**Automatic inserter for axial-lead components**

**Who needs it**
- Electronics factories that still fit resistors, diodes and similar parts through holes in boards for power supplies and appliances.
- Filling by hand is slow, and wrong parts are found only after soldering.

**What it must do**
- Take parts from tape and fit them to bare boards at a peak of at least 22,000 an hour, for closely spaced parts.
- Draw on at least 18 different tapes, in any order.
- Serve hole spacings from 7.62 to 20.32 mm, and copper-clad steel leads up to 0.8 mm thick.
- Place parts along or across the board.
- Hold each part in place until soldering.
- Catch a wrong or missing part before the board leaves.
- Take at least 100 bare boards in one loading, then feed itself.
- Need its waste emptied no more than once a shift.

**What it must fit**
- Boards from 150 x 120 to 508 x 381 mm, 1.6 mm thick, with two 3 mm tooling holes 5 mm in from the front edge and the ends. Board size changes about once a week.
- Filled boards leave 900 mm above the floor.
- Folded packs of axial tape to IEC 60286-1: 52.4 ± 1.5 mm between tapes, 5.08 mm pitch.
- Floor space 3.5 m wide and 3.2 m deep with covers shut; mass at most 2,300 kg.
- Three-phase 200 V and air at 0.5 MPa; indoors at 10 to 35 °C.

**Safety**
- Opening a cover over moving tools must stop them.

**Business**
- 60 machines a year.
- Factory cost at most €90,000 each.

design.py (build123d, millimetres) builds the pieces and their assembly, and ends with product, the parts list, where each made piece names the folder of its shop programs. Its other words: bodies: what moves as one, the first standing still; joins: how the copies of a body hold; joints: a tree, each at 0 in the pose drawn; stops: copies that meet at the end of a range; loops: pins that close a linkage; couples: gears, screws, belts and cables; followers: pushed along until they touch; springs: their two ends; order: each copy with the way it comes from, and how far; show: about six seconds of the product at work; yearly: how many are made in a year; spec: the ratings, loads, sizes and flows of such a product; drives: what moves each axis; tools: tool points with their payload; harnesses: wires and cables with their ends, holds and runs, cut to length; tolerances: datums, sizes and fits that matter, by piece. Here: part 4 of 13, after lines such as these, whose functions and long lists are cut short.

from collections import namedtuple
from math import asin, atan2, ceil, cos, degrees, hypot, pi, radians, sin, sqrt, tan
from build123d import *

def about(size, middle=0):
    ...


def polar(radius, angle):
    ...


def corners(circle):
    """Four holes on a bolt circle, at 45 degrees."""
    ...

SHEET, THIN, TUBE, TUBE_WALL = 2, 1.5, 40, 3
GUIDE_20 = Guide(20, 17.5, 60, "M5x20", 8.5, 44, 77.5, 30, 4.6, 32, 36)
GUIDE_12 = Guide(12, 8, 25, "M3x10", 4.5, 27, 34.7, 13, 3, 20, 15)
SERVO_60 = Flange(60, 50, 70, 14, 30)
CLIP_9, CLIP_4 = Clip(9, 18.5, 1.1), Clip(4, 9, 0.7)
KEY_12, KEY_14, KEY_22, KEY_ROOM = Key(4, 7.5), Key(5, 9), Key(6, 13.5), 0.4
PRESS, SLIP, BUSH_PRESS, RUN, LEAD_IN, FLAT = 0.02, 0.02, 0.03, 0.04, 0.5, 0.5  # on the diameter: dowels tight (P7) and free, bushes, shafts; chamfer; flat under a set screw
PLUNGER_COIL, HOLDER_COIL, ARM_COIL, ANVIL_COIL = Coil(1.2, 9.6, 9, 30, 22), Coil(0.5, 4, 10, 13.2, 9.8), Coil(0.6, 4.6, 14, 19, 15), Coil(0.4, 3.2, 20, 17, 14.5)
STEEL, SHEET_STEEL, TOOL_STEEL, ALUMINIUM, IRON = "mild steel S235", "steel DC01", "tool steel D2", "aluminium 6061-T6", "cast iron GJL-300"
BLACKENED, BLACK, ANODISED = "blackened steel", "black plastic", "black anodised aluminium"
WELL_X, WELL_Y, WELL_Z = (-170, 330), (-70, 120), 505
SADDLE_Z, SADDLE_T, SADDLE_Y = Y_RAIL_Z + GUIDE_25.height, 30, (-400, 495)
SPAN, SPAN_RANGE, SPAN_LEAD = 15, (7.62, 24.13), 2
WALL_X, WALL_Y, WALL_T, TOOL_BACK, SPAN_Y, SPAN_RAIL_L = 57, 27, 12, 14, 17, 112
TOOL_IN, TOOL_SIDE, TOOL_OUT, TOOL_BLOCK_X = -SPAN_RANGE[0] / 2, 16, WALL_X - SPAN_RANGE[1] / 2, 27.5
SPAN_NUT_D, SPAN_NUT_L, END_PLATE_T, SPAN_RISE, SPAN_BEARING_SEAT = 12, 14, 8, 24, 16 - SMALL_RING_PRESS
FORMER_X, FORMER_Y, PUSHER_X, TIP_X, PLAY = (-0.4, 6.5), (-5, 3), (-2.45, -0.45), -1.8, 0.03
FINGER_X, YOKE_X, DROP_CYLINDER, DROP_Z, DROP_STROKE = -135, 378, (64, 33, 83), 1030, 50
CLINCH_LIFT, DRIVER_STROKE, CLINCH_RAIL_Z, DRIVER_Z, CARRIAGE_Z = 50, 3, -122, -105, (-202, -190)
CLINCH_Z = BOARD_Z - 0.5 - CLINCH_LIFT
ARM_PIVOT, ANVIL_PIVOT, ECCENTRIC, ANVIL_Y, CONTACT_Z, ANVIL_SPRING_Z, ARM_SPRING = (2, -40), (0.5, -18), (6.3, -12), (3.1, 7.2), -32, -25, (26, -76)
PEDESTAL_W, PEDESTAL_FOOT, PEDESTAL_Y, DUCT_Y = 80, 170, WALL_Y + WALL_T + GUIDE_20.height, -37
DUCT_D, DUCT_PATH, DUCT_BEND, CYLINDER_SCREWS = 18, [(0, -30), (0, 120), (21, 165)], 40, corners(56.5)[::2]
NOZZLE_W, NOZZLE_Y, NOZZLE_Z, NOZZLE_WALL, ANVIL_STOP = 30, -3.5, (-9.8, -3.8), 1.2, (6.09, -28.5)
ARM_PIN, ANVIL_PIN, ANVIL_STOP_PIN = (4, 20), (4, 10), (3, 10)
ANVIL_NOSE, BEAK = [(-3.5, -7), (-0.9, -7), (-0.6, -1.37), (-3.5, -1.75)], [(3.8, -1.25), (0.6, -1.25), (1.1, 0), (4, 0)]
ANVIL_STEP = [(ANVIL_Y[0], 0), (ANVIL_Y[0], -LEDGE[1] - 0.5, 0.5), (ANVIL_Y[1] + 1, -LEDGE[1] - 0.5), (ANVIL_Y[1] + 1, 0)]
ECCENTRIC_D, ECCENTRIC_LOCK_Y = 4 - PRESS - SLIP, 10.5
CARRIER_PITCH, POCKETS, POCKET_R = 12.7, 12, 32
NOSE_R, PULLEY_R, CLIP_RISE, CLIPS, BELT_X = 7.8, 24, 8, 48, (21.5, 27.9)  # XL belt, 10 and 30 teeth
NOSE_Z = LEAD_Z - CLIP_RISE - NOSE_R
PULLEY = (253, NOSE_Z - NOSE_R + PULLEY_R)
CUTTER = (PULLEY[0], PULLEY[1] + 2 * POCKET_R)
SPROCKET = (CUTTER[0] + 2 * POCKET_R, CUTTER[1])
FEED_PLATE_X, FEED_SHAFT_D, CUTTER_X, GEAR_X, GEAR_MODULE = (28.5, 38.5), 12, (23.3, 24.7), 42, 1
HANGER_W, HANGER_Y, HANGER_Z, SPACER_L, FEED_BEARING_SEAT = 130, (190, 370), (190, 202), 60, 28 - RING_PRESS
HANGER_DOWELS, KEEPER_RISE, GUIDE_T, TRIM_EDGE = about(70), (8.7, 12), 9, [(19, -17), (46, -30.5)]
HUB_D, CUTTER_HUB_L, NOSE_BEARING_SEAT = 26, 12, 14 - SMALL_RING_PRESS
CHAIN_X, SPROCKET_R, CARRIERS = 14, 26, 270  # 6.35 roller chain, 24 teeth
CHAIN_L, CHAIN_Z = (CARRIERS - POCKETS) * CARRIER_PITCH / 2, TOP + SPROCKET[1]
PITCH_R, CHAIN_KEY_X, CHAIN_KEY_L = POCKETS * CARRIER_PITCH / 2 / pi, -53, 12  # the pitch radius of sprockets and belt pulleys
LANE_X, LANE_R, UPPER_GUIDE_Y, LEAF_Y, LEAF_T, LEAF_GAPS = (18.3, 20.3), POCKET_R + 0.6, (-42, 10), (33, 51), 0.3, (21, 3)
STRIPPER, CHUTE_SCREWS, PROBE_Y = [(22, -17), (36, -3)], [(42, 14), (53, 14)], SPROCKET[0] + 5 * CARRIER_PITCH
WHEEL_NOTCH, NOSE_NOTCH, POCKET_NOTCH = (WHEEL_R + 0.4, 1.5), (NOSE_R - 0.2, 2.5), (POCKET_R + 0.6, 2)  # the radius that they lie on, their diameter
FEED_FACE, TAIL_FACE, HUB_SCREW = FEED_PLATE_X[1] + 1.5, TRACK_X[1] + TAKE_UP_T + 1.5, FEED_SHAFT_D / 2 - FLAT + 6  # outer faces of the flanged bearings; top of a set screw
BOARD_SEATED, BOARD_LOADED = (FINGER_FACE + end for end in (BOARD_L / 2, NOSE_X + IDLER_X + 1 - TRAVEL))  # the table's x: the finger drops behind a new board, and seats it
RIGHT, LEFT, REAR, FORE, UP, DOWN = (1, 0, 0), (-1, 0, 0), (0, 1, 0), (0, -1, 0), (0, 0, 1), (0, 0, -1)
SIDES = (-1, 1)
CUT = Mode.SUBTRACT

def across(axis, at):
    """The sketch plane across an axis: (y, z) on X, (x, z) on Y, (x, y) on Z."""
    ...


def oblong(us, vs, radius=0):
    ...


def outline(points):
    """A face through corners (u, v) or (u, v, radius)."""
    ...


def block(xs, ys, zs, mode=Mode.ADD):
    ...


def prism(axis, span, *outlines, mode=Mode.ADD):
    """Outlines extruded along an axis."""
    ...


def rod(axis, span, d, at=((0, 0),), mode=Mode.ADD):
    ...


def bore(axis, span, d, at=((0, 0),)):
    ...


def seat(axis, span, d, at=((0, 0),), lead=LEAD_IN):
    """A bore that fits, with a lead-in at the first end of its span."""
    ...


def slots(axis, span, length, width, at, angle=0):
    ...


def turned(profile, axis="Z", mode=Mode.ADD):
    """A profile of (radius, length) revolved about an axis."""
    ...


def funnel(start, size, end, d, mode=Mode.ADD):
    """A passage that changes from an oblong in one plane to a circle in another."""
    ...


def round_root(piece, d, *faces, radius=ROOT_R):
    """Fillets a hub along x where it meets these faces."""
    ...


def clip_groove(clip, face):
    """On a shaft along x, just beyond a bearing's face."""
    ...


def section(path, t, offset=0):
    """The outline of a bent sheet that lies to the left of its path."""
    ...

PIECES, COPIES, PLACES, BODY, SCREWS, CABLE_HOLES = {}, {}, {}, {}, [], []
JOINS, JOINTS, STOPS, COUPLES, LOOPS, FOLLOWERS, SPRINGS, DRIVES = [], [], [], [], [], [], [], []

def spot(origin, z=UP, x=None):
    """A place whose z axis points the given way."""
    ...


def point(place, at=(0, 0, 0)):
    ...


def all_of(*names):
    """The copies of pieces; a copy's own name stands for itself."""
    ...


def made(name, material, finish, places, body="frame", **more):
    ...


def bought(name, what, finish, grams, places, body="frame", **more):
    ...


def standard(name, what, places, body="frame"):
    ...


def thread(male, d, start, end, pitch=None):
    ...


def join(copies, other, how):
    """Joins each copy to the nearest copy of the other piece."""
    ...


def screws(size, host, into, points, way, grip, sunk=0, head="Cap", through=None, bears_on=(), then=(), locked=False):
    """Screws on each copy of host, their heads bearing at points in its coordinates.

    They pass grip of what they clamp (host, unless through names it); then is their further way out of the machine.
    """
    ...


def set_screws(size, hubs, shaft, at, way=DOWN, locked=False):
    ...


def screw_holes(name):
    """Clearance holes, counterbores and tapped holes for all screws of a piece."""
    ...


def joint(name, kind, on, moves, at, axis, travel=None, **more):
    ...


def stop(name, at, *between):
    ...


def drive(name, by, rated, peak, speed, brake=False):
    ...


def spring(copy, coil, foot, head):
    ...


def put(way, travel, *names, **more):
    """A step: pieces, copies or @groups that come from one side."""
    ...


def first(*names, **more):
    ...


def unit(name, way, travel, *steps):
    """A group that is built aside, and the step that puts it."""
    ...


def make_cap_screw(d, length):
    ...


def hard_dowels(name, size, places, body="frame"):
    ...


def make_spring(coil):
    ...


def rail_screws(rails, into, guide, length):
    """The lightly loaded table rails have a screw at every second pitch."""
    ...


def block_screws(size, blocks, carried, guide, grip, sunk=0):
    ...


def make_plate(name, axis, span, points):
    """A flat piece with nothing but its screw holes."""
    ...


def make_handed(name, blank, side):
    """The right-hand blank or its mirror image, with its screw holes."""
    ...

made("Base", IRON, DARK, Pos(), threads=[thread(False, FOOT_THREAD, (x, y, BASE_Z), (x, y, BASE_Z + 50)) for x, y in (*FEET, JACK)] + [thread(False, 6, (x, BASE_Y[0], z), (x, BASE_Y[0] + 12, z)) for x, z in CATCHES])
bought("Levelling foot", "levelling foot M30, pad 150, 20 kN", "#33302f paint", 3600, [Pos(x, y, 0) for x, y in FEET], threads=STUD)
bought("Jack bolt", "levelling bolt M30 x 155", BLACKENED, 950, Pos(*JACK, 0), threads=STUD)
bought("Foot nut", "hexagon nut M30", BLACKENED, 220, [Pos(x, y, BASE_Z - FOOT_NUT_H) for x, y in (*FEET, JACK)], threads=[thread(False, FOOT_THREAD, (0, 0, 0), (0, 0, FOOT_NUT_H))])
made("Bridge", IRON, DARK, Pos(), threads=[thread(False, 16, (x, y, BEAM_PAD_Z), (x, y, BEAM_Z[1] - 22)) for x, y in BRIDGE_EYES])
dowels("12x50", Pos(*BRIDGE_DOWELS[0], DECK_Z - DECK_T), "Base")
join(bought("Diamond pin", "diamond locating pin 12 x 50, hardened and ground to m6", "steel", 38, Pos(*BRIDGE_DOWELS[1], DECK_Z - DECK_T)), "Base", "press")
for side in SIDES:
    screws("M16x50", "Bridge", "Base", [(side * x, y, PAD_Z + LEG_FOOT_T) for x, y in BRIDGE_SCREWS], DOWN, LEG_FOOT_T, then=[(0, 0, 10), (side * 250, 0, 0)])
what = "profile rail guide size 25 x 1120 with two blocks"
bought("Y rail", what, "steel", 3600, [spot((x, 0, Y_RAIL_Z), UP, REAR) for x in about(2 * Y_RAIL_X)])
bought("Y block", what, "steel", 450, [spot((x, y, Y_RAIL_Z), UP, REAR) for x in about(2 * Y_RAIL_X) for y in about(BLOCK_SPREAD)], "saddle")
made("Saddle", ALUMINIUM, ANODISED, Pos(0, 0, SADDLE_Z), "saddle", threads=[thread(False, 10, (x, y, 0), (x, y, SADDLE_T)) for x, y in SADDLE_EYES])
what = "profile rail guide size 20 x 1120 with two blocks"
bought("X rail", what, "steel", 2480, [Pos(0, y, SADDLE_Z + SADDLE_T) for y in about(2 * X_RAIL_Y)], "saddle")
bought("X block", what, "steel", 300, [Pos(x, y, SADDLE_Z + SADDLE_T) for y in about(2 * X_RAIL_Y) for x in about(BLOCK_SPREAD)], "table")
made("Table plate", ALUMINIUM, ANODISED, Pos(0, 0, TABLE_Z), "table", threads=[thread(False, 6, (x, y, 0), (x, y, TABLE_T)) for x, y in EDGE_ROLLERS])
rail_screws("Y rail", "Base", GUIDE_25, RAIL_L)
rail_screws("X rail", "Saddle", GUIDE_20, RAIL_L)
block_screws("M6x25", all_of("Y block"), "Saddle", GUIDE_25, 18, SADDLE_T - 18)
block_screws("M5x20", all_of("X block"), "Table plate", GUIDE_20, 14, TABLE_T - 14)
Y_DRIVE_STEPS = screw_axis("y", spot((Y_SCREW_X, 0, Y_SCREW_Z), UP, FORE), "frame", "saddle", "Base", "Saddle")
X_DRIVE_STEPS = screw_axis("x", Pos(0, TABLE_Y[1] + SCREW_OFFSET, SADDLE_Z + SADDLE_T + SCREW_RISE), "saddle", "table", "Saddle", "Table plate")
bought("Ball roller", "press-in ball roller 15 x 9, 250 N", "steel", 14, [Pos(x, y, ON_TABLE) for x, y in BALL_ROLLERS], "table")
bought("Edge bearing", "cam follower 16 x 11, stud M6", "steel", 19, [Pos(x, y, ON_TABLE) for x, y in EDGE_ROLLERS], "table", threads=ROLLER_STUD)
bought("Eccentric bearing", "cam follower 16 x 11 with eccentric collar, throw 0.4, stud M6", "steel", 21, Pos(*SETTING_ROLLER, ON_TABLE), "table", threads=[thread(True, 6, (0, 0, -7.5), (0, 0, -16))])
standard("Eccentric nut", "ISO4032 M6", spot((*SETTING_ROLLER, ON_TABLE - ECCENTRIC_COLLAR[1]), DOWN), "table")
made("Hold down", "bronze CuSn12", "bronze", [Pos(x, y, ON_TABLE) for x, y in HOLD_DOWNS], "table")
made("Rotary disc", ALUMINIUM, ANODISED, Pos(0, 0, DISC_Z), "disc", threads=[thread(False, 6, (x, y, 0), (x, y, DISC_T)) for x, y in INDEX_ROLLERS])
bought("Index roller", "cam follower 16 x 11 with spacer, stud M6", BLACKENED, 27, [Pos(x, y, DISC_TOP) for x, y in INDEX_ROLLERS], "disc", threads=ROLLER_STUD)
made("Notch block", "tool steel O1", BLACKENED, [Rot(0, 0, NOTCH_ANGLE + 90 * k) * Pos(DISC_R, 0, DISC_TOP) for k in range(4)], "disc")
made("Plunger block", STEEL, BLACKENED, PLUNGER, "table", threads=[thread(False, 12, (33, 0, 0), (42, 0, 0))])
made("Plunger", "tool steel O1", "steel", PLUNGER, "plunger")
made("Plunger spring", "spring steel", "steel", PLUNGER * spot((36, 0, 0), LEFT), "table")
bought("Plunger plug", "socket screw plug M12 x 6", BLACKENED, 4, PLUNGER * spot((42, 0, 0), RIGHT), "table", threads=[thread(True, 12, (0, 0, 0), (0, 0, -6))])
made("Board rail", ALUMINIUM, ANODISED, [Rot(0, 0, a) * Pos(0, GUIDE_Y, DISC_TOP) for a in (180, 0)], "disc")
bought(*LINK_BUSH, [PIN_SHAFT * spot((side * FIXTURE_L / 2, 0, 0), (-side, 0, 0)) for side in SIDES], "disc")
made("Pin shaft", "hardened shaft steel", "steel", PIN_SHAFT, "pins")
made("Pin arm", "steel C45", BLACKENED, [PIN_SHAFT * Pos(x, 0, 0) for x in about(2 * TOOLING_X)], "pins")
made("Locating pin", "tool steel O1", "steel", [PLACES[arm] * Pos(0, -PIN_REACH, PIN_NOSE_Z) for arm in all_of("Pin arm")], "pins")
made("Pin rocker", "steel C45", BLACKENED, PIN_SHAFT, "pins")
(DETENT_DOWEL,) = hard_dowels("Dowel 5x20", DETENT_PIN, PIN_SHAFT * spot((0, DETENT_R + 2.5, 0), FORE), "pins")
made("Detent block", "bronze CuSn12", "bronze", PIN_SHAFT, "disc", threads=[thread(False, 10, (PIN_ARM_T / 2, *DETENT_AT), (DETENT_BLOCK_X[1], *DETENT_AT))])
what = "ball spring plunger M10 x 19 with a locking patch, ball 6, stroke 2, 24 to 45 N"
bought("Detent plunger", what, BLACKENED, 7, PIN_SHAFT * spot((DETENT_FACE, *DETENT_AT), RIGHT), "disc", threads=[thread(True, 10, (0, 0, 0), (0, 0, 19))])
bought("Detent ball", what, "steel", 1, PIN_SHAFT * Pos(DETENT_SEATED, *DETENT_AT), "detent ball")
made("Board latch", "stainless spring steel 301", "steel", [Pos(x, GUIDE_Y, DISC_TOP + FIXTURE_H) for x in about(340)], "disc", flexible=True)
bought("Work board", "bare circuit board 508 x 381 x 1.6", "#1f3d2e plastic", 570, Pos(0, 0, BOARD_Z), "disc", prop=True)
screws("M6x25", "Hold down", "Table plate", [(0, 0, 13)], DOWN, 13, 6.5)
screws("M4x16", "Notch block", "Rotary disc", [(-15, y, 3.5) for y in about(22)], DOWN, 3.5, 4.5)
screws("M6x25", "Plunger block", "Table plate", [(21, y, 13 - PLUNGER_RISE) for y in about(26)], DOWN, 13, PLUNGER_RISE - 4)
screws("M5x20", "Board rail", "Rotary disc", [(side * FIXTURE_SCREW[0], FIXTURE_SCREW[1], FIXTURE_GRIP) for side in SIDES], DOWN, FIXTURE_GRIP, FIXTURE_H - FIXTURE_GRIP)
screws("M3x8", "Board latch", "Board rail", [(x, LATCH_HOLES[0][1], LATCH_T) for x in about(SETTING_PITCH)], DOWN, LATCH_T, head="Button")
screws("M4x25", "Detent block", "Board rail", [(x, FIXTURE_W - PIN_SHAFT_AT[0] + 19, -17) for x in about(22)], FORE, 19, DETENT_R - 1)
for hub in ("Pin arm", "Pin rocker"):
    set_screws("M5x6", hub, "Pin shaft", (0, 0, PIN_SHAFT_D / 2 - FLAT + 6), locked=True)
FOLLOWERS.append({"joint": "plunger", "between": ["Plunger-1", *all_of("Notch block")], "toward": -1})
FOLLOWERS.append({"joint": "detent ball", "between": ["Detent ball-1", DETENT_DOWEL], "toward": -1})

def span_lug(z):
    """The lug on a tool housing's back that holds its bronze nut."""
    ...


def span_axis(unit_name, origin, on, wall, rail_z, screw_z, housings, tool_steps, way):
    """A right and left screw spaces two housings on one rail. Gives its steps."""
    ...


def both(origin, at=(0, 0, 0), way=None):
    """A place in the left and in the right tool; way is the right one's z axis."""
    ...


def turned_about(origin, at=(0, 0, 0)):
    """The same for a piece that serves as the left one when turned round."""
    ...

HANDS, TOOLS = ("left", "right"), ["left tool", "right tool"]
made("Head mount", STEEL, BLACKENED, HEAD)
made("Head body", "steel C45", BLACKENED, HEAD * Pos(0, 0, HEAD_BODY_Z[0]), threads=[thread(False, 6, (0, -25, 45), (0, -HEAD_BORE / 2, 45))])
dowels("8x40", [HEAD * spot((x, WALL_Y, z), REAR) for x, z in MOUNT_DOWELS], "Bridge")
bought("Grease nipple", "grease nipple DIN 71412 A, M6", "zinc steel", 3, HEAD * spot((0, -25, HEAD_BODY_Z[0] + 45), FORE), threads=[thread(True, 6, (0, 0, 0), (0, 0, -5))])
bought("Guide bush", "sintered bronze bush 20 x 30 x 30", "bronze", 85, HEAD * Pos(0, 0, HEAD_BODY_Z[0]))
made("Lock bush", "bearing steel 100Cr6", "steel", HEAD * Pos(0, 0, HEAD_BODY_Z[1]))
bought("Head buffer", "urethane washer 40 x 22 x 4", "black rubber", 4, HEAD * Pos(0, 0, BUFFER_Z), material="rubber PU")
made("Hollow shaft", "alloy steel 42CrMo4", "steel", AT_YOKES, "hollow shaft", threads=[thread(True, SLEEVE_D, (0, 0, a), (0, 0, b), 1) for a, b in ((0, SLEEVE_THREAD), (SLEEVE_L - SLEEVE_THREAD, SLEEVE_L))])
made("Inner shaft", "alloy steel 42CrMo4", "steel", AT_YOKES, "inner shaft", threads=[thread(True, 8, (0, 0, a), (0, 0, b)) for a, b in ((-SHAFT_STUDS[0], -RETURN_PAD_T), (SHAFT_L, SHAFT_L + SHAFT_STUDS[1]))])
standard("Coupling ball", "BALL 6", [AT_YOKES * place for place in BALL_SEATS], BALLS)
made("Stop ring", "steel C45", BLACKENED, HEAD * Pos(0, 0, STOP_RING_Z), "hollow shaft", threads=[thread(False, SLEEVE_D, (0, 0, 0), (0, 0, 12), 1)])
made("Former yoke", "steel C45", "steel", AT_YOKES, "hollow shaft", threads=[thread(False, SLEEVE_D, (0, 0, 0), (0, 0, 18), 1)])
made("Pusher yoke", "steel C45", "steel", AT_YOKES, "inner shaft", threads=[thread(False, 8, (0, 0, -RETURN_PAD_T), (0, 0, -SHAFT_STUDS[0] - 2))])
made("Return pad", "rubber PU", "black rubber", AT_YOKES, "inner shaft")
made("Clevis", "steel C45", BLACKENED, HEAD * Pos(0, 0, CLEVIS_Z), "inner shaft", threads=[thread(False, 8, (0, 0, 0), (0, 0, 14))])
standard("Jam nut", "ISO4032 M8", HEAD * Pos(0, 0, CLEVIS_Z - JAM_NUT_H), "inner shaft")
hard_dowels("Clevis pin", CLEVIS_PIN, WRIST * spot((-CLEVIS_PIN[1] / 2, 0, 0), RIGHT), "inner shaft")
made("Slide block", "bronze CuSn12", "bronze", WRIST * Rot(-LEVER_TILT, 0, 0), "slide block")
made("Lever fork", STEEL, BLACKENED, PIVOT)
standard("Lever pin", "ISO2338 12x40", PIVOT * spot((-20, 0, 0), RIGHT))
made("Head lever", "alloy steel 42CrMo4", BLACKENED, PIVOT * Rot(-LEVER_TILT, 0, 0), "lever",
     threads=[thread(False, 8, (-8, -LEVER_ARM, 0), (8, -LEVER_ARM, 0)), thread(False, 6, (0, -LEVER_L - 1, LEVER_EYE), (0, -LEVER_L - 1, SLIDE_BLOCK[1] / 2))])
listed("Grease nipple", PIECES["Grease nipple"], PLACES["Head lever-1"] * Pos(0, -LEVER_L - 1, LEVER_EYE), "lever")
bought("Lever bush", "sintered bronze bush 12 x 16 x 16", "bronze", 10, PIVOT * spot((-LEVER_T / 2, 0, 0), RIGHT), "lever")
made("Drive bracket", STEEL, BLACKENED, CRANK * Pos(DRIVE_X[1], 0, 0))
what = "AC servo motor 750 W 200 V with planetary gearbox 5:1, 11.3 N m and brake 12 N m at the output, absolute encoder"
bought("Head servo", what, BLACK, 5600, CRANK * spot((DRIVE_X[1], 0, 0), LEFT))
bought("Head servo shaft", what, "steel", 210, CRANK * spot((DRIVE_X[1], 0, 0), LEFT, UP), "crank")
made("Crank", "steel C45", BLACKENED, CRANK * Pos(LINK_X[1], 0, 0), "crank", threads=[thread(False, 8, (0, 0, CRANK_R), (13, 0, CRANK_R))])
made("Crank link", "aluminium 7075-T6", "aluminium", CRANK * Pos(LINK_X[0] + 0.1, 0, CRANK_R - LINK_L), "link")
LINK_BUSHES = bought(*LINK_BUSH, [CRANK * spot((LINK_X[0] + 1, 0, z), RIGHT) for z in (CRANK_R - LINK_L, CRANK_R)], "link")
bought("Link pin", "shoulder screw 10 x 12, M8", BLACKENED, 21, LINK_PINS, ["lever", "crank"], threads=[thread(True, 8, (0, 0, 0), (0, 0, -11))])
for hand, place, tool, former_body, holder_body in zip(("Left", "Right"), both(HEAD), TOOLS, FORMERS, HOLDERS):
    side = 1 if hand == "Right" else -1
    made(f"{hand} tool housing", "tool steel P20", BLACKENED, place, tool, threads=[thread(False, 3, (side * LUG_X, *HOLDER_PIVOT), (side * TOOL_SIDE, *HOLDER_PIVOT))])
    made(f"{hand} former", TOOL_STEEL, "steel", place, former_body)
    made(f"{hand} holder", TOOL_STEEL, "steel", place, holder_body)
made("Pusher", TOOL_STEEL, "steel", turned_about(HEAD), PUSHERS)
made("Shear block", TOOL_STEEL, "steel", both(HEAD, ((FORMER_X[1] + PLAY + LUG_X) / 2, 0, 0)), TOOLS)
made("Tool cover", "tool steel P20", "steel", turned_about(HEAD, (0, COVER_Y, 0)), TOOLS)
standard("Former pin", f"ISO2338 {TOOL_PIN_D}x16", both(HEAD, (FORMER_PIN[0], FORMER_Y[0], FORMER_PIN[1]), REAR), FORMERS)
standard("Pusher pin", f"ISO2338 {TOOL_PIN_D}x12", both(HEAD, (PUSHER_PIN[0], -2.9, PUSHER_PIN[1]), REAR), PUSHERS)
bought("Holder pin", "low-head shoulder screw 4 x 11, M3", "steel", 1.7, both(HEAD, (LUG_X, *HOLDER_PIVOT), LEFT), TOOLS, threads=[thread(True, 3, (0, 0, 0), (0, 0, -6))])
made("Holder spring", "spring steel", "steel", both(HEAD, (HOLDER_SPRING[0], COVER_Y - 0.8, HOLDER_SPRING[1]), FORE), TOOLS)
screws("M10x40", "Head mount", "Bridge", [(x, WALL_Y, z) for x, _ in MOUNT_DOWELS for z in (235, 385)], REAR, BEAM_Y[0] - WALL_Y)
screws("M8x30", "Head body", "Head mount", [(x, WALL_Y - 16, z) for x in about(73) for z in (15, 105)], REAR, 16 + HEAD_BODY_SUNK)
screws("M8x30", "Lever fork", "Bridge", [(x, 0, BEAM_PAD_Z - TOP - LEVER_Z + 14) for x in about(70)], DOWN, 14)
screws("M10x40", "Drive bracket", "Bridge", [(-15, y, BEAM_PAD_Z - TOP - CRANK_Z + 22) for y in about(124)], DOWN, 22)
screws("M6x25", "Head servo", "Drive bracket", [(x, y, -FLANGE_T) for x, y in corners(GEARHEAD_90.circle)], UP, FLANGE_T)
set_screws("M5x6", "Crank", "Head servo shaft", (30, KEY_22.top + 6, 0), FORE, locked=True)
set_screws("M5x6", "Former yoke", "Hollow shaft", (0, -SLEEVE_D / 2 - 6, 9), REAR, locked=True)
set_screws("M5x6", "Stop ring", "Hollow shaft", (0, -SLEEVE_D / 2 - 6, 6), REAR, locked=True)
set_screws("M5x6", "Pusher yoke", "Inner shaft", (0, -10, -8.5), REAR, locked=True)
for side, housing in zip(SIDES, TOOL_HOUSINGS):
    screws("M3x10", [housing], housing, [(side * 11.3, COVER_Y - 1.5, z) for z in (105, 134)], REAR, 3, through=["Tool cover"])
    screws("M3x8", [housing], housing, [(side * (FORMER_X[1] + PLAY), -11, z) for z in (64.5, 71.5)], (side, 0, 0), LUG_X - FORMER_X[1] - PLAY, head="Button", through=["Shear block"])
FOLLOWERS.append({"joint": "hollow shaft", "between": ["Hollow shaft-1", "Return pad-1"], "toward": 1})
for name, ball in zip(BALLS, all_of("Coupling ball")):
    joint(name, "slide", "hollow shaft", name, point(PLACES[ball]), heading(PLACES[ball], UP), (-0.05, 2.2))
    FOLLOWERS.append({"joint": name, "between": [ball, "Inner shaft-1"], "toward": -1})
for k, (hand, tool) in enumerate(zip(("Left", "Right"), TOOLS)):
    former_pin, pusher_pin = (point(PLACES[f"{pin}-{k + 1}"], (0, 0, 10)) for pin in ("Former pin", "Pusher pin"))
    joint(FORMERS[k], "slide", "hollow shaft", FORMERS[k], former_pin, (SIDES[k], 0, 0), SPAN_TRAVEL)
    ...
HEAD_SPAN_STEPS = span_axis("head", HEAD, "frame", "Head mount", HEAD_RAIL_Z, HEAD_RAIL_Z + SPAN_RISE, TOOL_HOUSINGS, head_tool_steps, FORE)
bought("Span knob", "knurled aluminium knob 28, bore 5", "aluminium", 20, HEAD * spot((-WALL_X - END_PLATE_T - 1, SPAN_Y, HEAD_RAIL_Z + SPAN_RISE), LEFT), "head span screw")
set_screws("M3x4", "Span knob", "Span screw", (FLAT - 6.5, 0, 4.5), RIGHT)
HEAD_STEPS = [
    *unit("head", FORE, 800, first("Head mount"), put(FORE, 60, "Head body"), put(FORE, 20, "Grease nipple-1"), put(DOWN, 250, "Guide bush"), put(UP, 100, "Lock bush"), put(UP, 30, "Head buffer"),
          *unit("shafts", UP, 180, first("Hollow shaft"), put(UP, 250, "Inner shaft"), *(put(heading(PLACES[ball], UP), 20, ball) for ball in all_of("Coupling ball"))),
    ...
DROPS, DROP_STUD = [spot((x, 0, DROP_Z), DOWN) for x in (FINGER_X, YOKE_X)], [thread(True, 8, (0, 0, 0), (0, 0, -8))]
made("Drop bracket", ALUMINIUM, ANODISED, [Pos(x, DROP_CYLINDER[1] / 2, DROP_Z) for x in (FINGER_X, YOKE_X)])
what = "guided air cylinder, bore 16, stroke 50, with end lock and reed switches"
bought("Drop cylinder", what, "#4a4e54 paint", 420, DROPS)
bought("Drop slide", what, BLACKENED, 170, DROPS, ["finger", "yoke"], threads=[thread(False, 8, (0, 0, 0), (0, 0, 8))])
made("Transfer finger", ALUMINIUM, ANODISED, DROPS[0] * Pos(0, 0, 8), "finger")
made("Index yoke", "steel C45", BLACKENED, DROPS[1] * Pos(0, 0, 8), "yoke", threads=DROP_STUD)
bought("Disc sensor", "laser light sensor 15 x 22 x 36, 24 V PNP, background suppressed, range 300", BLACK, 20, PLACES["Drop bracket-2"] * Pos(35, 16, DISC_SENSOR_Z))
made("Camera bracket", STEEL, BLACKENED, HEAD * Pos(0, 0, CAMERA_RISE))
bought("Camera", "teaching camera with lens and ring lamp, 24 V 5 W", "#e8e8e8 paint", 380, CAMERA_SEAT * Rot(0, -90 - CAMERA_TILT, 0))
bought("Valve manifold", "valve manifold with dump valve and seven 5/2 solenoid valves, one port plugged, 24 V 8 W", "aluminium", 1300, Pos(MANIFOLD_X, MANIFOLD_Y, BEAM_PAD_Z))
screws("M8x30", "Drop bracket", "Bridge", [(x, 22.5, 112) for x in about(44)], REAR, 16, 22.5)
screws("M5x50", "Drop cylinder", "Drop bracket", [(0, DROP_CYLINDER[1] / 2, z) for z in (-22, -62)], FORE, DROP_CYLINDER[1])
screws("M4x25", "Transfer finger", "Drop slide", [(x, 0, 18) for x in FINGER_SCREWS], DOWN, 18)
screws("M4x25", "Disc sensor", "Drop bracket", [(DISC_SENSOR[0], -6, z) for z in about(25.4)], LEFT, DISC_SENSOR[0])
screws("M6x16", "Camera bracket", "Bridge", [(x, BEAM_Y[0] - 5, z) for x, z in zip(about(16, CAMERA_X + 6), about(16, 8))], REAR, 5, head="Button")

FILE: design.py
screws("M4x40", "Camera", "Camera bracket", [(0, -15, z) for z in about(14, -8)], REAR, 30)
screws("M6x25", "Valve manifold", "Bridge", [(x, 0, 12) for x in about(180)], DOWN, 12, 10)
for k, name in enumerate(("finger", "yoke"), 1):
    joint(name, "slide", "frame", name, point(DROPS[k - 1]), DOWN, (0, DROP_STROKE), **({"after": {"x axis": BOARD_LOADED}} if name == "finger" else {}))
    drive(name, [f"Drop cylinder-{k}", f"Drop slide-{k}"], 75, 100, 200, brake=True)
HEAD_STEPS += [put(FORE, 800, "Drop bracket", "Camera bracket"), put(FORE, 800, "Camera", "Disc sensor"), put(UP, 100, "Valve manifold")]
for k, tip in enumerate(("Transfer finger", "Index yoke"), 1):
    HEAD_STEPS += unit(tip.lower(), FORE, 800, first(f"Drop cylinder-{k}", f"Drop slide-{k}"), put(DOWN, 20, tip))


# ================================================================ Cut and clinch unit
def clinch_housing():
    """A back plate and an outer wall; the anvil rocks behind the arm."""
    floor, middle, wing = ANVIL_Y[1] + 0.1, sum(ANVIL_Y) / 2, about(GUIDE_12.block_w, CLINCH_RAIL_Z)
    bottom = CLINCH_RAIL_Z - SPAN_RISE - 9
    with BuildPart() as housing:
        prism("Y", (floor, TOOL_BACK), [(TOOL_IN, -7), (10, -7), (24, -19), (24, -71, 5.5), (32, -71), (32, wing[1], 5.5), (TOOL_OUT, wing[1]), (TOOL_OUT, wing[0]), (TOOL_SIDE, wing[0], 5.5), (TOOL_SIDE, bottom), (TOOL_IN, bottom)])
        prism("Y", (-ANVIL_Y[0], floor), [(14, -19), (24, -19), (24, -71, 5.5), (32, -71), (32, -87), (14, -87)])
        prism("Y", (ANVIL_Y[0], floor), [(TOOL_IN, -37), (TOOL_IN, -60), (14, -60, 1.6), (14, -63), (16, -63), (16, -35), (14, -35), (14, -37, 1.6)])
        span_lug(CLINCH_RAIL_Z - SPAN_RISE)
        bore("Y", (ANVIL_Y[0], TOOL_BACK), 4 - PRESS, [ARM_PIVOT, ECCENTRIC])
        bore("Y", (floor, TOOL_BACK), ANVIL_PIN[0] - PRESS, [ANVIL_PIVOT])
        bore("Y", (floor, TOOL_BACK), ANVIL_STOP_PIN[0] - PRESS, [ANVIL_STOP])
        bore("X", (13, 24), 5, [(middle, CONTACT_Z)])
        bore("X", (14, 24), 4, [(middle, ANVIL_SPRING_Z)])
        block(about(5, ARM_SPRING[0]), (-ANVIL_Y[0], 2.5), (-87, ARM_SPRING[1]), CUT)  # the arm spring's pocket, relieved at its seat
        slots("Y", (-ANVIL_Y[0], 2.5), 8.8, 3.8, [(ARM_SPRING[0], ARM_SPRING[1] - 1.9)])
    return housing.part


def anvil(stepped=True):
    """Its nose stands inside the lead; the lead tips its tail onto the sprung contact, and a hardened pin takes the force of the cut."""
    with BuildPart() as tool:
        prism("Y", ANVIL_Y, [(-3.5, -36), (4.5, -36), (4.5, -10), (-0.6, -5), (-3.5, -5)])
        prism("Y", (-2.5, ANVIL_Y[1]), ANVIL_NOSE)
        if stepped:  # to pass under a board rail's ledge
            prism("X", about(10), ANVIL_STEP, mode=CUT)
        bore("Y", ANVIL_Y, ANVIL_PIN[0] + PLAY, [ANVIL_PIVOT])
    return tool.part


def make_left_clinch_housing():
    return make_handed("Left clinch housing", clinch_housing(), -1)


def make_right_clinch_housing():
    return make_handed("Right clinch housing", clinch_housing(), 1)


def make_left_anvil():
    return make_handed("Left anvil", anvil(), -1)


def make_right_anvil():
    return make_handed("Right anvil", anvil(), 1)


def make_clinch_arm():
    """The driver lifts its foot; its beak shears the lead on the anvil and folds the stub inward."""
    foot = [(8, -91, 3), (44, -91), (44, DRIVER_Z, 3.9), (36, DRIVER_Z, 3.9), (36, -101), (0, -100, 3)]
    with BuildPart() as arm:
        prism("Y", about(6), BEAK + [(11, -14), (11, -44)] + foot + [(0, -52), (-3.3, -44), (-3.3, -37), (1, -30), (4.2, -14)])
        bore("Y", about(6), 4 + PLAY, [ARM_PIVOT])
    return arm.part


def make_clinch_cover():
    with BuildPart() as cover:
        prism("Y", about(2.5), [(TOOL_IN, -19, 1), (TOOL_IN, -56, 1), (14, -56, 5.5), (14, -87, 1), (32, -87, 1), (32, -71, 1), (24, -71, 5.5), (24, -19, 1)])
        bore("Y", about(2.5), 4 + SLIP, [ARM_PIVOT])
        screw_holes("Clinch cover")
    return cover.part

def make_eccentric_pin():
    """Turned by its slot to set the gap between anvil and arm, then locked by a set screw from above."""
    length = TOOL_BACK - ANVIL_Y[1] - 0.1
    with BuildPart() as pin:
        turned([(0, 0), (ECCENTRIC_D / 2, 0), (ECCENTRIC_D / 2, length - 0.3), (1.7, length), (0, length)])
        rod("Z", (-4, 0), 3, [(-0.3, 0)])
        block(about(4), about(0.8), (length - 1, length), CUT)
    return pin.part


def make_contact_insulator():
    with BuildPart() as bush:
        turned([(1.5, -10), (2.2, -10), (2.52, -9.2), (2.52, 0), (3.5, 0), (3.5, 1.5), (1.5, 1.5)])
    return bush.part


def make_lead_contact():
    screw = make_cap_screw(3, 23)
    with BuildPart() as contact:
        add(screw)
        turned([(0, -25), (0.75, -25, 0.6), (0.75, -23), (0, -23)])
    return contact.part


def make_arm_spring():
    return make_spring(ARM_COIL)


def make_anvil_spring():
    return make_spring(ANVIL_COIL)


def make_clinch_driver():
    """Wide enough to lift both arms at any span."""
    return make_plate("Clinch driver", "Y", about(8), [(-55, 0), (55, 0), (55, -6), (8, -12), (-8, -12), (-55, -6)])


def make_clinch_carriage():
    (under, floor), back = CARRIAGE_Z, WALL_Y + WALL_T
    with BuildPart() as carriage:
        prism("X", about(2 * WALL_X), [(DUCT_Y - 15, under), (back, under), (back, -106), (WALL_Y, -106), (WALL_Y, floor), (DUCT_Y - 15, floor)])
        bore("Z", CARRIAGE_Z, DUCT_D, [(0, DUCT_Y)])
        bore("Z", CARRIAGE_Z, 5, CYLINDER_SCREWS)
        screw_holes("Clinch carriage")
    return carriage.part


def make_clinch_foot():
    """The scrap hose drops through the notch in its front edge."""
    x, front, back, notch = PEDESTAL_FOOT / 2, -45, PEDESTAL_Y + 20, -24
    return make_plate("Clinch foot", "Z", (0, 15), [(-x, front, 5), (-16, front), (-16, notch, 15), (16, notch, 15), (16, front), (x, front, 5), (x, back, 5), (-x, back, 5)])


def make_clinch_pedestal():
    return make_plate("Clinch pedestal", "Y", (0, 20), oblong(about(PEDESTAL_W), (0, SADDLE_Z + 12 - WELL_Z)))


def make_suction_tube(path):
    """It starts upward, and has one bend."""
    with BuildPart() as duct:
        with BuildLine(Plane.YZ):
            FilletPolyline(*path, radius=DUCT_BEND)
        with BuildSketch(Plane.XY.offset(path[0][1])):
            Circle(DUCT_D / 2)
            Circle(DUCT_D / 2 - 1, mode=CUT)
        sweep()
    return duct.part


def make_scrap_duct():
    return make_suction_tube(DUCT_PATH)


def make_scrap_nozzle():
    """Its mouth stands just before both cutters at any span, and draws the offcuts down the duct."""
    wall, (low, high), (front, back), neck = NOZZLE_WALL, NOZZLE_Z, (-14.8, -7.2), -17
    knee, end = (Vector(0, DUCT_Y + y, CARRIAGE_Z[0] + z) for y, z in DUCT_PATH[1:])
    socket, throat = Plane(end, RIGHT, end - knee), Plane((0, (front + back) / 2, neck))
    with BuildPart() as nozzle:
        for t, sleeve, d, mode in ((wall, DUCT_D + 3, DUCT_D + 3, Mode.ADD), (0, DUCT_D + 0.1, DUCT_D - 2, CUT)):
            prism("X", about(NOZZLE_W + 2 * t), [(front - t, neck), (back + t, neck), (back + t, low - t), (NOZZLE_Y, low - t), (NOZZLE_Y, high + t), (front - t, high + t, 6.8 + t)], mode=mode)
            funnel(throat, (NOZZLE_W + 2 * t, back - front + 2 * t), socket, d, mode)
            with BuildSketch(socket):
                Circle(sleeve / 2)
            extrude(amount=-10, mode=mode)
    return nozzle.part


CLINCH = Pos(0, 0, CLINCH_Z)
CLINCHES, ARMS, ANVILS = ([f"{hand} {tool}" for hand in HANDS] for tool in ("clinch", "clinch arm", "anvil"))
ANVIL_MIDDLE, LIFT_REACH = sum(ANVIL_Y) / 2, CLINCH_Z + CARRIAGE_Z[0] - WELL_Z - 15
made("Clinch foot", STEEL, BLACKENED, Pos(0, 0, WELL_Z))
made("Clinch pedestal", STEEL, BLACKENED, Pos(0, PEDESTAL_Y, WELL_Z + 15))
what = "profile rail guide size 20 x 160 with one block"
bought("Lift rail", what, "steel", 350, CLINCH * spot((0, PEDESTAL_Y, CLINCH_LIFT / 2 - 160), FORE, UP))
bought("Lift block", what, "steel", 300, CLINCH * spot((0, PEDESTAL_Y, -160), FORE, UP), "clinch")
what = "three-position air cylinder, bore 32, strokes 40 and 10, with reed switches"
bought("Lift cylinder", what, "aluminium", 560, Pos(0, 0, WELL_Z + 15))
bought("Lift piston", what, "steel", 110, Pos(0, 0, WELL_Z + 15), "clinch")
made("Clinch carriage", ALUMINIUM, "aluminium", CLINCH, "clinch")
what = "non-rotating compact air cylinder, bore 40, stroke 3"
bought("Clinch cylinder", what, "aluminium", 210, CLINCH * Pos(0, 0, CARRIAGE_Z[1]), "clinch")
bought("Clinch piston", what, "steel", 55, CLINCH * Pos(0, 0, CARRIAGE_Z[1]), "driver")
made("Clinch driver", "tool steel O1", "steel", CLINCH * Pos(0, 0, DRIVER_Z), "driver")
made("Scrap duct", "stainless steel 304", "stainless steel", CLINCH * Pos(0, DUCT_Y, CARRIAGE_Z[0]), "clinch")
join(made("Scrap nozzle", "PA12", BLACK, CLINCH, "clinch"), "Scrap duct", "glue")
for hand, side, place, slide, rocker in zip(("Left", "Right"), SIDES, both(CLINCH), CLINCHES, ANVILS):
    made(f"{hand} clinch housing", "tool steel P20", BLACKENED, place, slide, threads=[thread(False, 4, (side * 14, ANVIL_MIDDLE, ANVIL_SPRING_Z), (side * 24, ANVIL_MIDDLE, ANVIL_SPRING_Z))])
    made(f"{hand} anvil", TOOL_STEEL, "steel", place, rocker)
CLINCH_HOUSINGS = all_of("Left clinch housing", "Right clinch housing")
made("Clinch arm", TOOL_STEEL, "steel", turned_about(CLINCH), ARMS)
made("Clinch cover", "tool steel P20", "steel", turned_about(CLINCH, (0, -ANVIL_Y[0] - 1.25, 0)), CLINCHES)
hard_dowels("Arm pin", ARM_PIN, both(CLINCH, (ARM_PIVOT[0], TOOL_BACK, ARM_PIVOT[1]), FORE), CLINCHES)
hard_dowels("Anvil pin", ANVIL_PIN, both(CLINCH, (ANVIL_PIVOT[0], ANVIL_Y[0] + 0.1, ANVIL_PIVOT[1]), REAR), CLINCHES)
hard_dowels("Anvil stop", ANVIL_STOP_PIN, both(CLINCH, (ANVIL_STOP[0], ANVIL_Y[0] + 0.1, ANVIL_STOP[1]), REAR), CLINCHES)
made("Eccentric pin", "tool steel O1", "steel", [CLINCH * spot((side * (SPAN / 2 + ECCENTRIC[0]), ANVIL_Y[1] + 0.1, ECCENTRIC[1]), REAR, (side, 0, 0)) for side in SIDES], CLINCHES)
made("Contact insulator", "acetal (POM)", "white plastic", both(CLINCH, (24, ANVIL_MIDDLE, CONTACT_Z), RIGHT), CLINCHES, threads=[thread(False, 3, (0, 0, 1.5), (0, 0, -10))])
bought("Lead contact", "contact screw M3 x 25 with a sprung tip, stroke 1, 0.5 N", "steel", 1.6, both(CLINCH, (29.58, ANVIL_MIDDLE, CONTACT_Z), RIGHT), CLINCHES, threads=[thread(True, 3, (0, 0, 0), (0, 0, -23))])
standard("Contact nut", "ISO4032 M3", both(CLINCH, (25.5, ANVIL_MIDDLE, CONTACT_Z), RIGHT), CLINCHES)
made("Anvil spring", "spring steel", "steel", both(CLINCH, (19, ANVIL_MIDDLE, ANVIL_SPRING_Z), LEFT), CLINCHES)
standard("Anvil spring plug", "ISO4026 M4x5", both(CLINCH, (24, ANVIL_MIDDLE, ANVIL_SPRING_Z), RIGHT), CLINCHES)
made("Arm spring", "spring steel", "steel", both(CLINCH, (ARM_SPRING[0], 0, ARM_SPRING[1]), DOWN), CLINCHES)
screws("M8x30", "Clinch foot", "Base", [(x, y, 15) for x in about(PEDESTAL_FOOT - 24) for y in (-33, PEDESTAL_Y + 8)], DOWN, 15, then=[(0, 0, 350)])
screws("M8x30", "Clinch foot", "Clinch pedestal", [(x, PEDESTAL_Y + 10, 8.5) for x in about(PEDESTAL_W - 24)], UP, 6.5, 8.5)
rail_screws("Lift rail", "Clinch pedestal", GUIDE_20, 160)
block_screws("M5x12", ["Lift block-1"], "Clinch carriage", GUIDE_20, 6.5, WALL_T - 6.5)
screws("M5x20", "Clinch foot", "Lift cylinder", [(x, y, 6) for x, y in corners(48)[::2]], UP, 9, 6)
screws("M6x16", "Clinch carriage", "Lift piston", [(0, 0, CARRIAGE_Z[1] - 6.5)], DOWN, 5.5, 6.5, head="Button")
screws("M5x20", "Clinch cylinder", "Clinch carriage", [(x, y, 12) for x, y in CYLINDER_SCREWS], DOWN, 12, 18)
screws("M4x25", "Clinch driver", "Clinch piston", [(0, 0, 0)], DOWN, 12)
set_screws("M5x6", "Clinch carriage", "Scrap duct", (0, DUCT_Y - 15, sum(CARRIAGE_Z) / 2), REAR, locked=True)
joint("clinch lift", "slide", "frame", "clinch", point(CLINCH), UP, (0, CLINCH_LIFT))
joint("clinch driver", "slide", "clinch", "driver", point(CLINCH), UP, (0, DRIVER_STROKE))
drive("clinch lift", ["Lift cylinder-1", "Lift piston-1"], 340, 400, 300)
drive("clinch driver", ["Clinch cylinder-1", "Clinch piston-1"], 530, 620, 200)
for k, (side, hand, housing) in enumerate(zip(SIDES, ("Left", "Right"), CLINCH_HOUSINGS)):
    for name in ("Arm pin", "Anvil pin", "Anvil stop", "Contact insulator"):
        join(f"{name}-{k + 1}", housing, "press")
    set_screws("M3x4", housing, f"Eccentric pin-{k + 1}", (side * ECCENTRIC[0], ECCENTRIC_LOCK_Y, ECCENTRIC[1] + ECCENTRIC_D / 2 + 4))
    screws("M3x10", [housing], housing, [(side * 19, -ANVIL_Y[0] - 2.5, z) for z in (-41, -66)], REAR, 2.5, through=["Clinch cover"])
    joint(ARMS[k], "hinge", CLINCHES[k], ARMS[k], point(PLACES[f"Arm pin-{k + 1}"], (0, 0, TOOL_BACK)), (0, -side, 0), (0, 4.6))
    joint(ANVILS[k], "hinge", CLINCHES[k], ANVILS[k], point(PLACES[f"Anvil pin-{k + 1}"]), (0, -side, 0), (0, 0.48), holds_by="load")
    stop(ANVILS[k], 0, f"{hand} anvil-1", f"Eccentric pin-{k + 1}")
    stop(ANVILS[k], 0.48, f"{hand} anvil-1", f"Anvil stop-{k + 1}")
    FOLLOWERS.append({"joint": ARMS[k], "between": [f"Clinch arm-{k + 1}", "Clinch driver-1"], "toward": -1})
    spring(f"Arm spring-{k + 1}", ARM_COIL, CLINCHES[k], ARMS[k])
    spring(f"Anvil spring-{k + 1}", ANVIL_COIL, CLINCHES[k], ANVILS[k])


def clinch_tool_steps(k):
    hand, outward = ("Left", LEFT) if k == 1 else ("Right", RIGHT)
    return [first(f"{hand} clinch housing"), put(FORE, 30, f"Arm pin-{k}", f"Anvil pin-{k}", f"Anvil stop-{k}", f"Eccentric pin-{k}"), put(FORE, 30, f"{hand} anvil"), put(FORE, 30, f"Arm spring-{k}"),
            put(FORE, 30, f"Clinch arm-{k}"), put(FORE, 30, f"Clinch cover-{k}"), put(outward, 50, f"Anvil spring-{k}", f"Contact insulator-{k}"),
            put(outward, 40, f"Anvil spring plug-{k}", f"Contact nut-{k}"), put(outward, 50, f"Lead contact-{k}")]


CLINCH_SPAN_STEPS = span_axis("clinch", CLINCH, "clinch", "Clinch carriage", CLINCH_RAIL_Z, CLINCH_RAIL_Z - SPAN_RISE, CLINCH_HOUSINGS, clinch_tool_steps, LEFT)
CLINCH_STEPS = unit("clinch unit", UP, 300, first("Clinch pedestal"), put(DOWN, 30, "Clinch foot"), put(FORE, 130, "Lift rail"), put(UP, 180, "Lift block"),
                    put(FORE, 100, "Lift cylinder", "Lift piston"), put(FORE, 120, "Clinch carriage"), put(FORE, 120, "Clinch cylinder", "Clinch piston"),
                    *CLINCH_SPAN_STEPS, put(FORE, 120, "Clinch driver"),
                    {"group": "scrap duct", "steps": [first("Scrap duct"), put(Vector(0, *DUCT_PATH[2]) - Vector(0, *DUCT_PATH[1]), 20, "Scrap nozzle")]}, first("@scrap duct", path=[[0, 0, 50], [0, -80, 0]]))


# ================================================================ Clip belts, cutter wheels and chain
def loop(r1, far, r2):
    """The face inside a band round a wheel at the origin and one at far."""
    slope, spread = degrees(atan2(far[1], far[0])), 90 + degrees(asin((r2 - r1) / hypot(*far)))
    near = [polar(r1, slope + a) for a in (spread, 180, -spread)]
    away = [Vector(far) + Vector(polar(r2, slope + a)) for a in (-spread, 0, spread)]
    return Face(Wire([Edge.make_three_point_arc(*near), Edge.make_line(near[2], away[0]), Edge.make_three_point_arc(*away), Edge.make_line(away[2], near[0])]))


def along_loop(r1, far, r2, count):
    """Places on that band, evenly spaced on its pitch line from the top of the far wheel, y pointing outward."""
    slope, lean = atan2(far[1], far[0]), asin((r2 - r1) / hypot(*far))
    run, top, bottom = hypot(*far) * cos(lean), slope + lean + pi / 2, slope - lean - pi / 2
    wrap, small, places = PITCH_R * (top - bottom), PITCH_R + r1 - r2, []
    length = 2 * run + wrap + small * (2 * pi - top + bottom)
    for k in range(count):
        s = (k * length / count + run + PITCH_R * (slope + lean)) % length
        centre, r, angle, slide = ((0, 0), r1, top, s) if s < run else (far, r2, top - (s - run) / PITCH_R, 0) if s < run + wrap else (far, r2, bottom, s - run - wrap) if s < 2 * run + wrap else ((0, 0), r1, bottom - (s - 2 * run - wrap) / small, 0)
        places.append(Pos(*centre) * Rot(0, 0, degrees(angle) - 90) * Pos(slide, r))
    return places


def band(xs, r1, far, r2, t, flank=(), count=0):
    carrier = [*flank, *((-u, v) for u, v in flank[::-1])]
    outer, inner = loop(r1 + t, far, r2 + t), loop(r1, far, r2)
    carriers = [place * outline(carrier) for place in along_loop(r1, far, r2, count)]
    with BuildSketch(across("X", xs[0])) as sketch:
        add([outer, *carriers])
        add(inner, mode=CUT)
    extrude(sketch.sketch, xs[1] - xs[0], dir=RIGHT)


def make_clip_belt(side):
    """Timing belt with clips welded along its inner edge. Their slits grip the leads, and carry the offcuts back from the head; teeth not drawn"""
    far, width, tip = (PULLEY[0], PULLEY[1] - NOSE_Z), BELT_X[1] - BELT_X[0], CLIP_RISE + 1.2
    with BuildPart() as belt:
        band(sorted((0, side * 1.5)), NOSE_R, far, PULLEY_R, 1, [(2, 0.2), (1.6, tip), (0.9, tip), (0.15, CLIP_RISE + 0.4), (0.15, CLIP_RISE - 0.6)], CLIPS)
        band(sorted((side * 1.5, side * width)), NOSE_R, far, PULLEY_R, 1)
    return belt.part


def make_sequencer_chain():
    """Roller chain with an insulating carrier on each outer link, whose V leads into an upright slot; its link plates are drawn as two bands"""
    far, rise = (CHAIN_L, 0), POCKET_R - SPROCKET_R
    with BuildPart() as chain:
        band(about(3.2), SPROCKET_R, far, SPROCKET_R, 1, [(3, 0.2), (2.3, rise + 2.6), (0.5, rise + 0.5), (0.5, rise - 0.4)], CARRIERS)
        for xs in ((-3.2, -1.6), (1.6, 3.2)):
            band(xs, SPROCKET_R - 4.6, far, SPROCKET_R - 4.6, 5.4)
    return chain.part


def toothed(xs, r, teeth, seat, d):
    """A disc with round tooth gaps on the radius seat."""
    rod("X", xs, 2 * r)
    bore("X", xs, d, [polar(seat, 360 * k / teeth) for k in range(teeth)])


def hub(name, xs, d=HUB_D):
    rod("X", xs, d)
    bore("X", about(100), FEED_SHAFT_D)
    screw_holes(name)


def make_belt_pulley():
    with BuildPart() as pulley:
        toothed((0, 6.8), PULLEY_R, 30, PULLEY_R - 0.5, 2.2)
        rod("X", (-1.1, -0.1), 2 * PULLEY_R + 5)  # flange
        hub("Belt pulley", (-11, 0))
    return pulley.part


def make_nose_pulley():
    with BuildPart() as pulley:
        toothed((0, 6.8), NOSE_R, 10, *NOSE_NOTCH)
        rod("X", (6.8, FEED_PLATE_X[0] - BELT_X[0]), 6.5)
        rod("X", (6.8, FEED_PLATE_X[1] - BELT_X[0]), 5)
        clip_groove(CLIP_4, FEED_PLATE_X[0] - BELT_X[0] + 7)
    return pulley.part


def make_sprocket():
    with BuildPart() as sprocket:
        toothed(about(2.8), SPROCKET_R, 24, 24.9, 4.4)
        hub("Sprocket", (-12, -1.4))
    return sprocket.part


def make_cutter_wheel():
    """Takes a part from the chain, carries it past the trim blade and lays it in the clips."""
    with BuildPart() as wheel:
        toothed((0, CUTTER_X[1] - CUTTER_X[0]), POCKET_R + 1.2, POCKETS, *POCKET_NOTCH)
        hub("Cutter wheel", (-CUTTER_HUB_L, 0))
        round_root(wheel, HUB_D, 0)
        seat("X", (-CUTTER_HUB_L, 0), FEED_SHAFT_D, lead=0.3)
    return wheel.part


def make_feed_gear():
    """Spur gear, 20 degree involute, 0.08 backlash. The teeth stand a quarter pitch off the set screw, so that like gears mesh."""
    teeth, base = 2 * POCKET_R // GEAR_MODULE, POCKET_R * cos(radians(20))
    involute = lambda r: degrees(sqrt((r / base) ** 2 - 1) - atan2(sqrt(r * r - base * base), base))
    half = lambda r: 90 / teeth - degrees(0.02 / POCKET_R) + involute(POCKET_R) - involute(r)
    radii, edges = (POCKET_R - 1.25 * GEAR_MODULE, POCKET_R, POCKET_R + GEAR_MODULE), []
    flanks = [[polar(r, 360 * (k + 0.25) / teeth + side * half(r)) for r in radii[::-side]] for k in range(teeth) for side in SIDES]
    for flank, following in zip(flanks, flanks[1:] + flanks[:1]):
        edges += [Edge.make_three_point_arc(*flank), Edge.make_line(flank[2], following[0])]
    with BuildPart() as gear:
        with BuildSketch(Plane.YZ):
            add(Face(Wire(edges)))
        extrude(amount=8, dir=RIGHT)
        rod("X", (FEED_PLATE_X[1] + 1.5 - GEAR_X, 0), 16)
        hub("Feed gear", (8, 18))
        round_root(gear, 16, 0)
        round_root(gear, HUB_D, 8)
    return gear.part


def feed_shaft(xs, flats, bearing_faces):
    """The set screws of all its wheels bear on flats in one line, which times them."""
    with BuildPart() as shaft:
        rod("X", xs, FEED_SHAFT_D)
        chamfer(shaft.edges().filter_by(GeomType.CIRCLE), 2 * LEAD_IN)
        for span in (about(44), *flats):
            block(span, about(FEED_SHAFT_D), (FEED_SHAFT_D / 2 - FLAT, FEED_SHAFT_D), CUT)
        for face in bearing_faces:
            clip_groove(CLIP_9, face)
    return shaft.part


def make_feed_shaft():
    return feed_shaft((-FEED_FACE - 4, GEAR_X + 18), [(GEAR_X + 7, GEAR_X + 18)], [-FEED_FACE])


def make_chain_shaft():
    plain = feed_shaft((-FEED_FACE - 21, GEAR_X + 18), [(GEAR_X + 7, GEAR_X + 18)], [-FEED_FACE])
    with BuildPart() as shaft:
        add(plain)
        slots("Z", (KEY_12.top - KEY_12.width, KEY_12.top), CHAIN_KEY_L, KEY_12.width, [(CHAIN_KEY_X, 0)])
    return shaft.part


def make_tail_shaft():
    return feed_shaft(about(2 * TAIL_FACE + 8), [], about(2 * TAIL_FACE))

def feed_plate():
    """Its nose carries a clip belt in under the head, a lip over the leads' ends keeps the parts in their clips, and a wedge strips the offcuts out."""
    (inside, outside), low = about(FEED_PLATE_X[1] - FEED_PLATE_X[0]), NOSE_Z - 11
    lip = [(*tuple(point(UPPER_RUN, (0, y, z)))[1:], 1.5) for y, z, _ in oblong((40, 228), KEEPER_RISE)]
    with BuildPart() as plate:
        prism("X", (inside, outside), [(-11, low, 8), (295, low, 10), (HANGER_Y[1], 90, 10), (HANGER_Y[1], HANGER_Z[0]), (HANGER_Y[0], HANGER_Z[0]), (HANGER_Y[0], 85, 20),
                                       (36, 65, 6), (20, NOSE_Z + 11, 12), (-11, NOSE_Z + 11, 8)])
        prism("X", (inside - FEED_PLATE_X[0] + CUTTER_X[0], inside), lip, [(PULLEY[0] + y, PULLEY[1] + z, 1) for y, z in (*STRIPPER, (28, 1))])
        seat("X", (outside, inside), FEED_BEARING_SEAT, [PULLEY, CUTTER, SPROCKET], 0.3)
        seat("X", (inside, inside + 7), NOSE_BEARING_SEAT, [(0, NOSE_Z)], 0.3)
        bore("X", (inside, outside), 12, [(0, NOSE_Z)])
        bore("Z", (HANGER_Z[0] - 12, HANGER_Z[0]), 5 - PRESS, [(0, sum(HANGER_Y) / 2 + y) for y in HANGER_DOWELS])
    return plate.part


def make_left_feed_plate():
    return make_handed("Left feed plate", feed_plate(), -1)


def make_right_feed_plate():
    return make_handed("Right feed plate", feed_plate(), 1)


def make_feed_hanger():
    """Its dowels set the two feed plates in line."""
    zs = (0, HANGER_Z[1] - HANGER_Z[0])
    with BuildPart() as hanger:
        prism("Z", zs, oblong(about(HANGER_W), about(HANGER_Y[1] - HANGER_Y[0]), 6))
        bore("Z", zs, 5 + SLIP, [(x, y) for x in about(sum(FEED_PLATE_X)) for y in HANGER_DOWELS])
        screw_holes("Feed hanger")
    return hanger.part


def make_feed_motor_spacer():
    with BuildPart() as spacer:
        prism("X", (-SPACER_L, 0), oblong(about(78), about(62), 3))
        bore("X", (-SPACER_L, 0), 34)
        bore("X", (-SPACER_L, 4 - SPACER_L), SERVO_60.pilot + RUN)
        slots("Z", (0, 31), 36, 10, [(-26, 0)])  # reaches the coupling's screws
        screw_holes("Feed motor spacer")
    return spacer.part


def make_belt_guide():
    """Carries the belt's upper run; its lip keeps the belt against the feed plate."""
    with BuildPart() as guide:
        prism("X", (-GUIDE_T, 0), [(-95, -10), (95, -10), (95, -1.5), (88, 0), (-88, 0), (-95, -1.5)])
        block((-GUIDE_T, BELT_X[0] - FEED_PLATE_X[0] - 0.2), about(170), (0, 1.5))
        screw_holes("Belt guide")
    return guide.part


def make_trim_blade():
    """Its edge crosses the leads' path just outside the cutter wheel, and its back sheds the slugs into the scrap chute."""
    return make_plate("Trim blade", "X", about(FEED_PLATE_X[0] - CUTTER_X[1] - PLAY), [*TRIM_EDGE, (46, -41, 3), (30, -41), (19, -33)])


def make_upper_guide():
    """Its two cheeks keep the leads in the carriers round the sprocket, until the cutter wheels have them."""
    (front, back), x, top = UPPER_GUIDE_Y, LANE_X[1], HANGER_Z[0] - SPROCKET[1]
    with BuildPart() as guide:
        prism("Y", UPPER_GUIDE_Y, section([(x, -3), (x, top), (-x, top), (-x, -3)], SHEET))
        prism("X", about(2 * x), [(back, 36), (0, LANE_R), (-LANE_R, LANE_R, LANE_R), (-LANE_R, 0), (-34, -3), (back, -3)], mode=CUT)
        prism("Z", (top - SHEET, top), oblong(about(24), (front, LEAF_Y[1]), 3))
        screw_holes("Upper guide")
    return guide.part


def make_lower_guide():
    """Lifts the leads out of the chain, keeps them in the cutter wheel and presses them into the clips. Its lower edge strips the offcuts."""
    axis = CUTTER[1] - PULLEY[1]
    return make_plate("Lower guide", "X", about(SHEET), [(*STRIPPER[0], 1), (47, 8), (58.5, 8, 2), (58.5, 20, 2), (38, 24, 3), (38, axis + 10), (36.5, axis + 10), (LANE_R, axis), (LANE_R, axis - LANE_R, LANE_R),
                                                         (0, axis - LANE_R), (-4, 29.5, 1), (-4, 22, 2), (16, 10)])
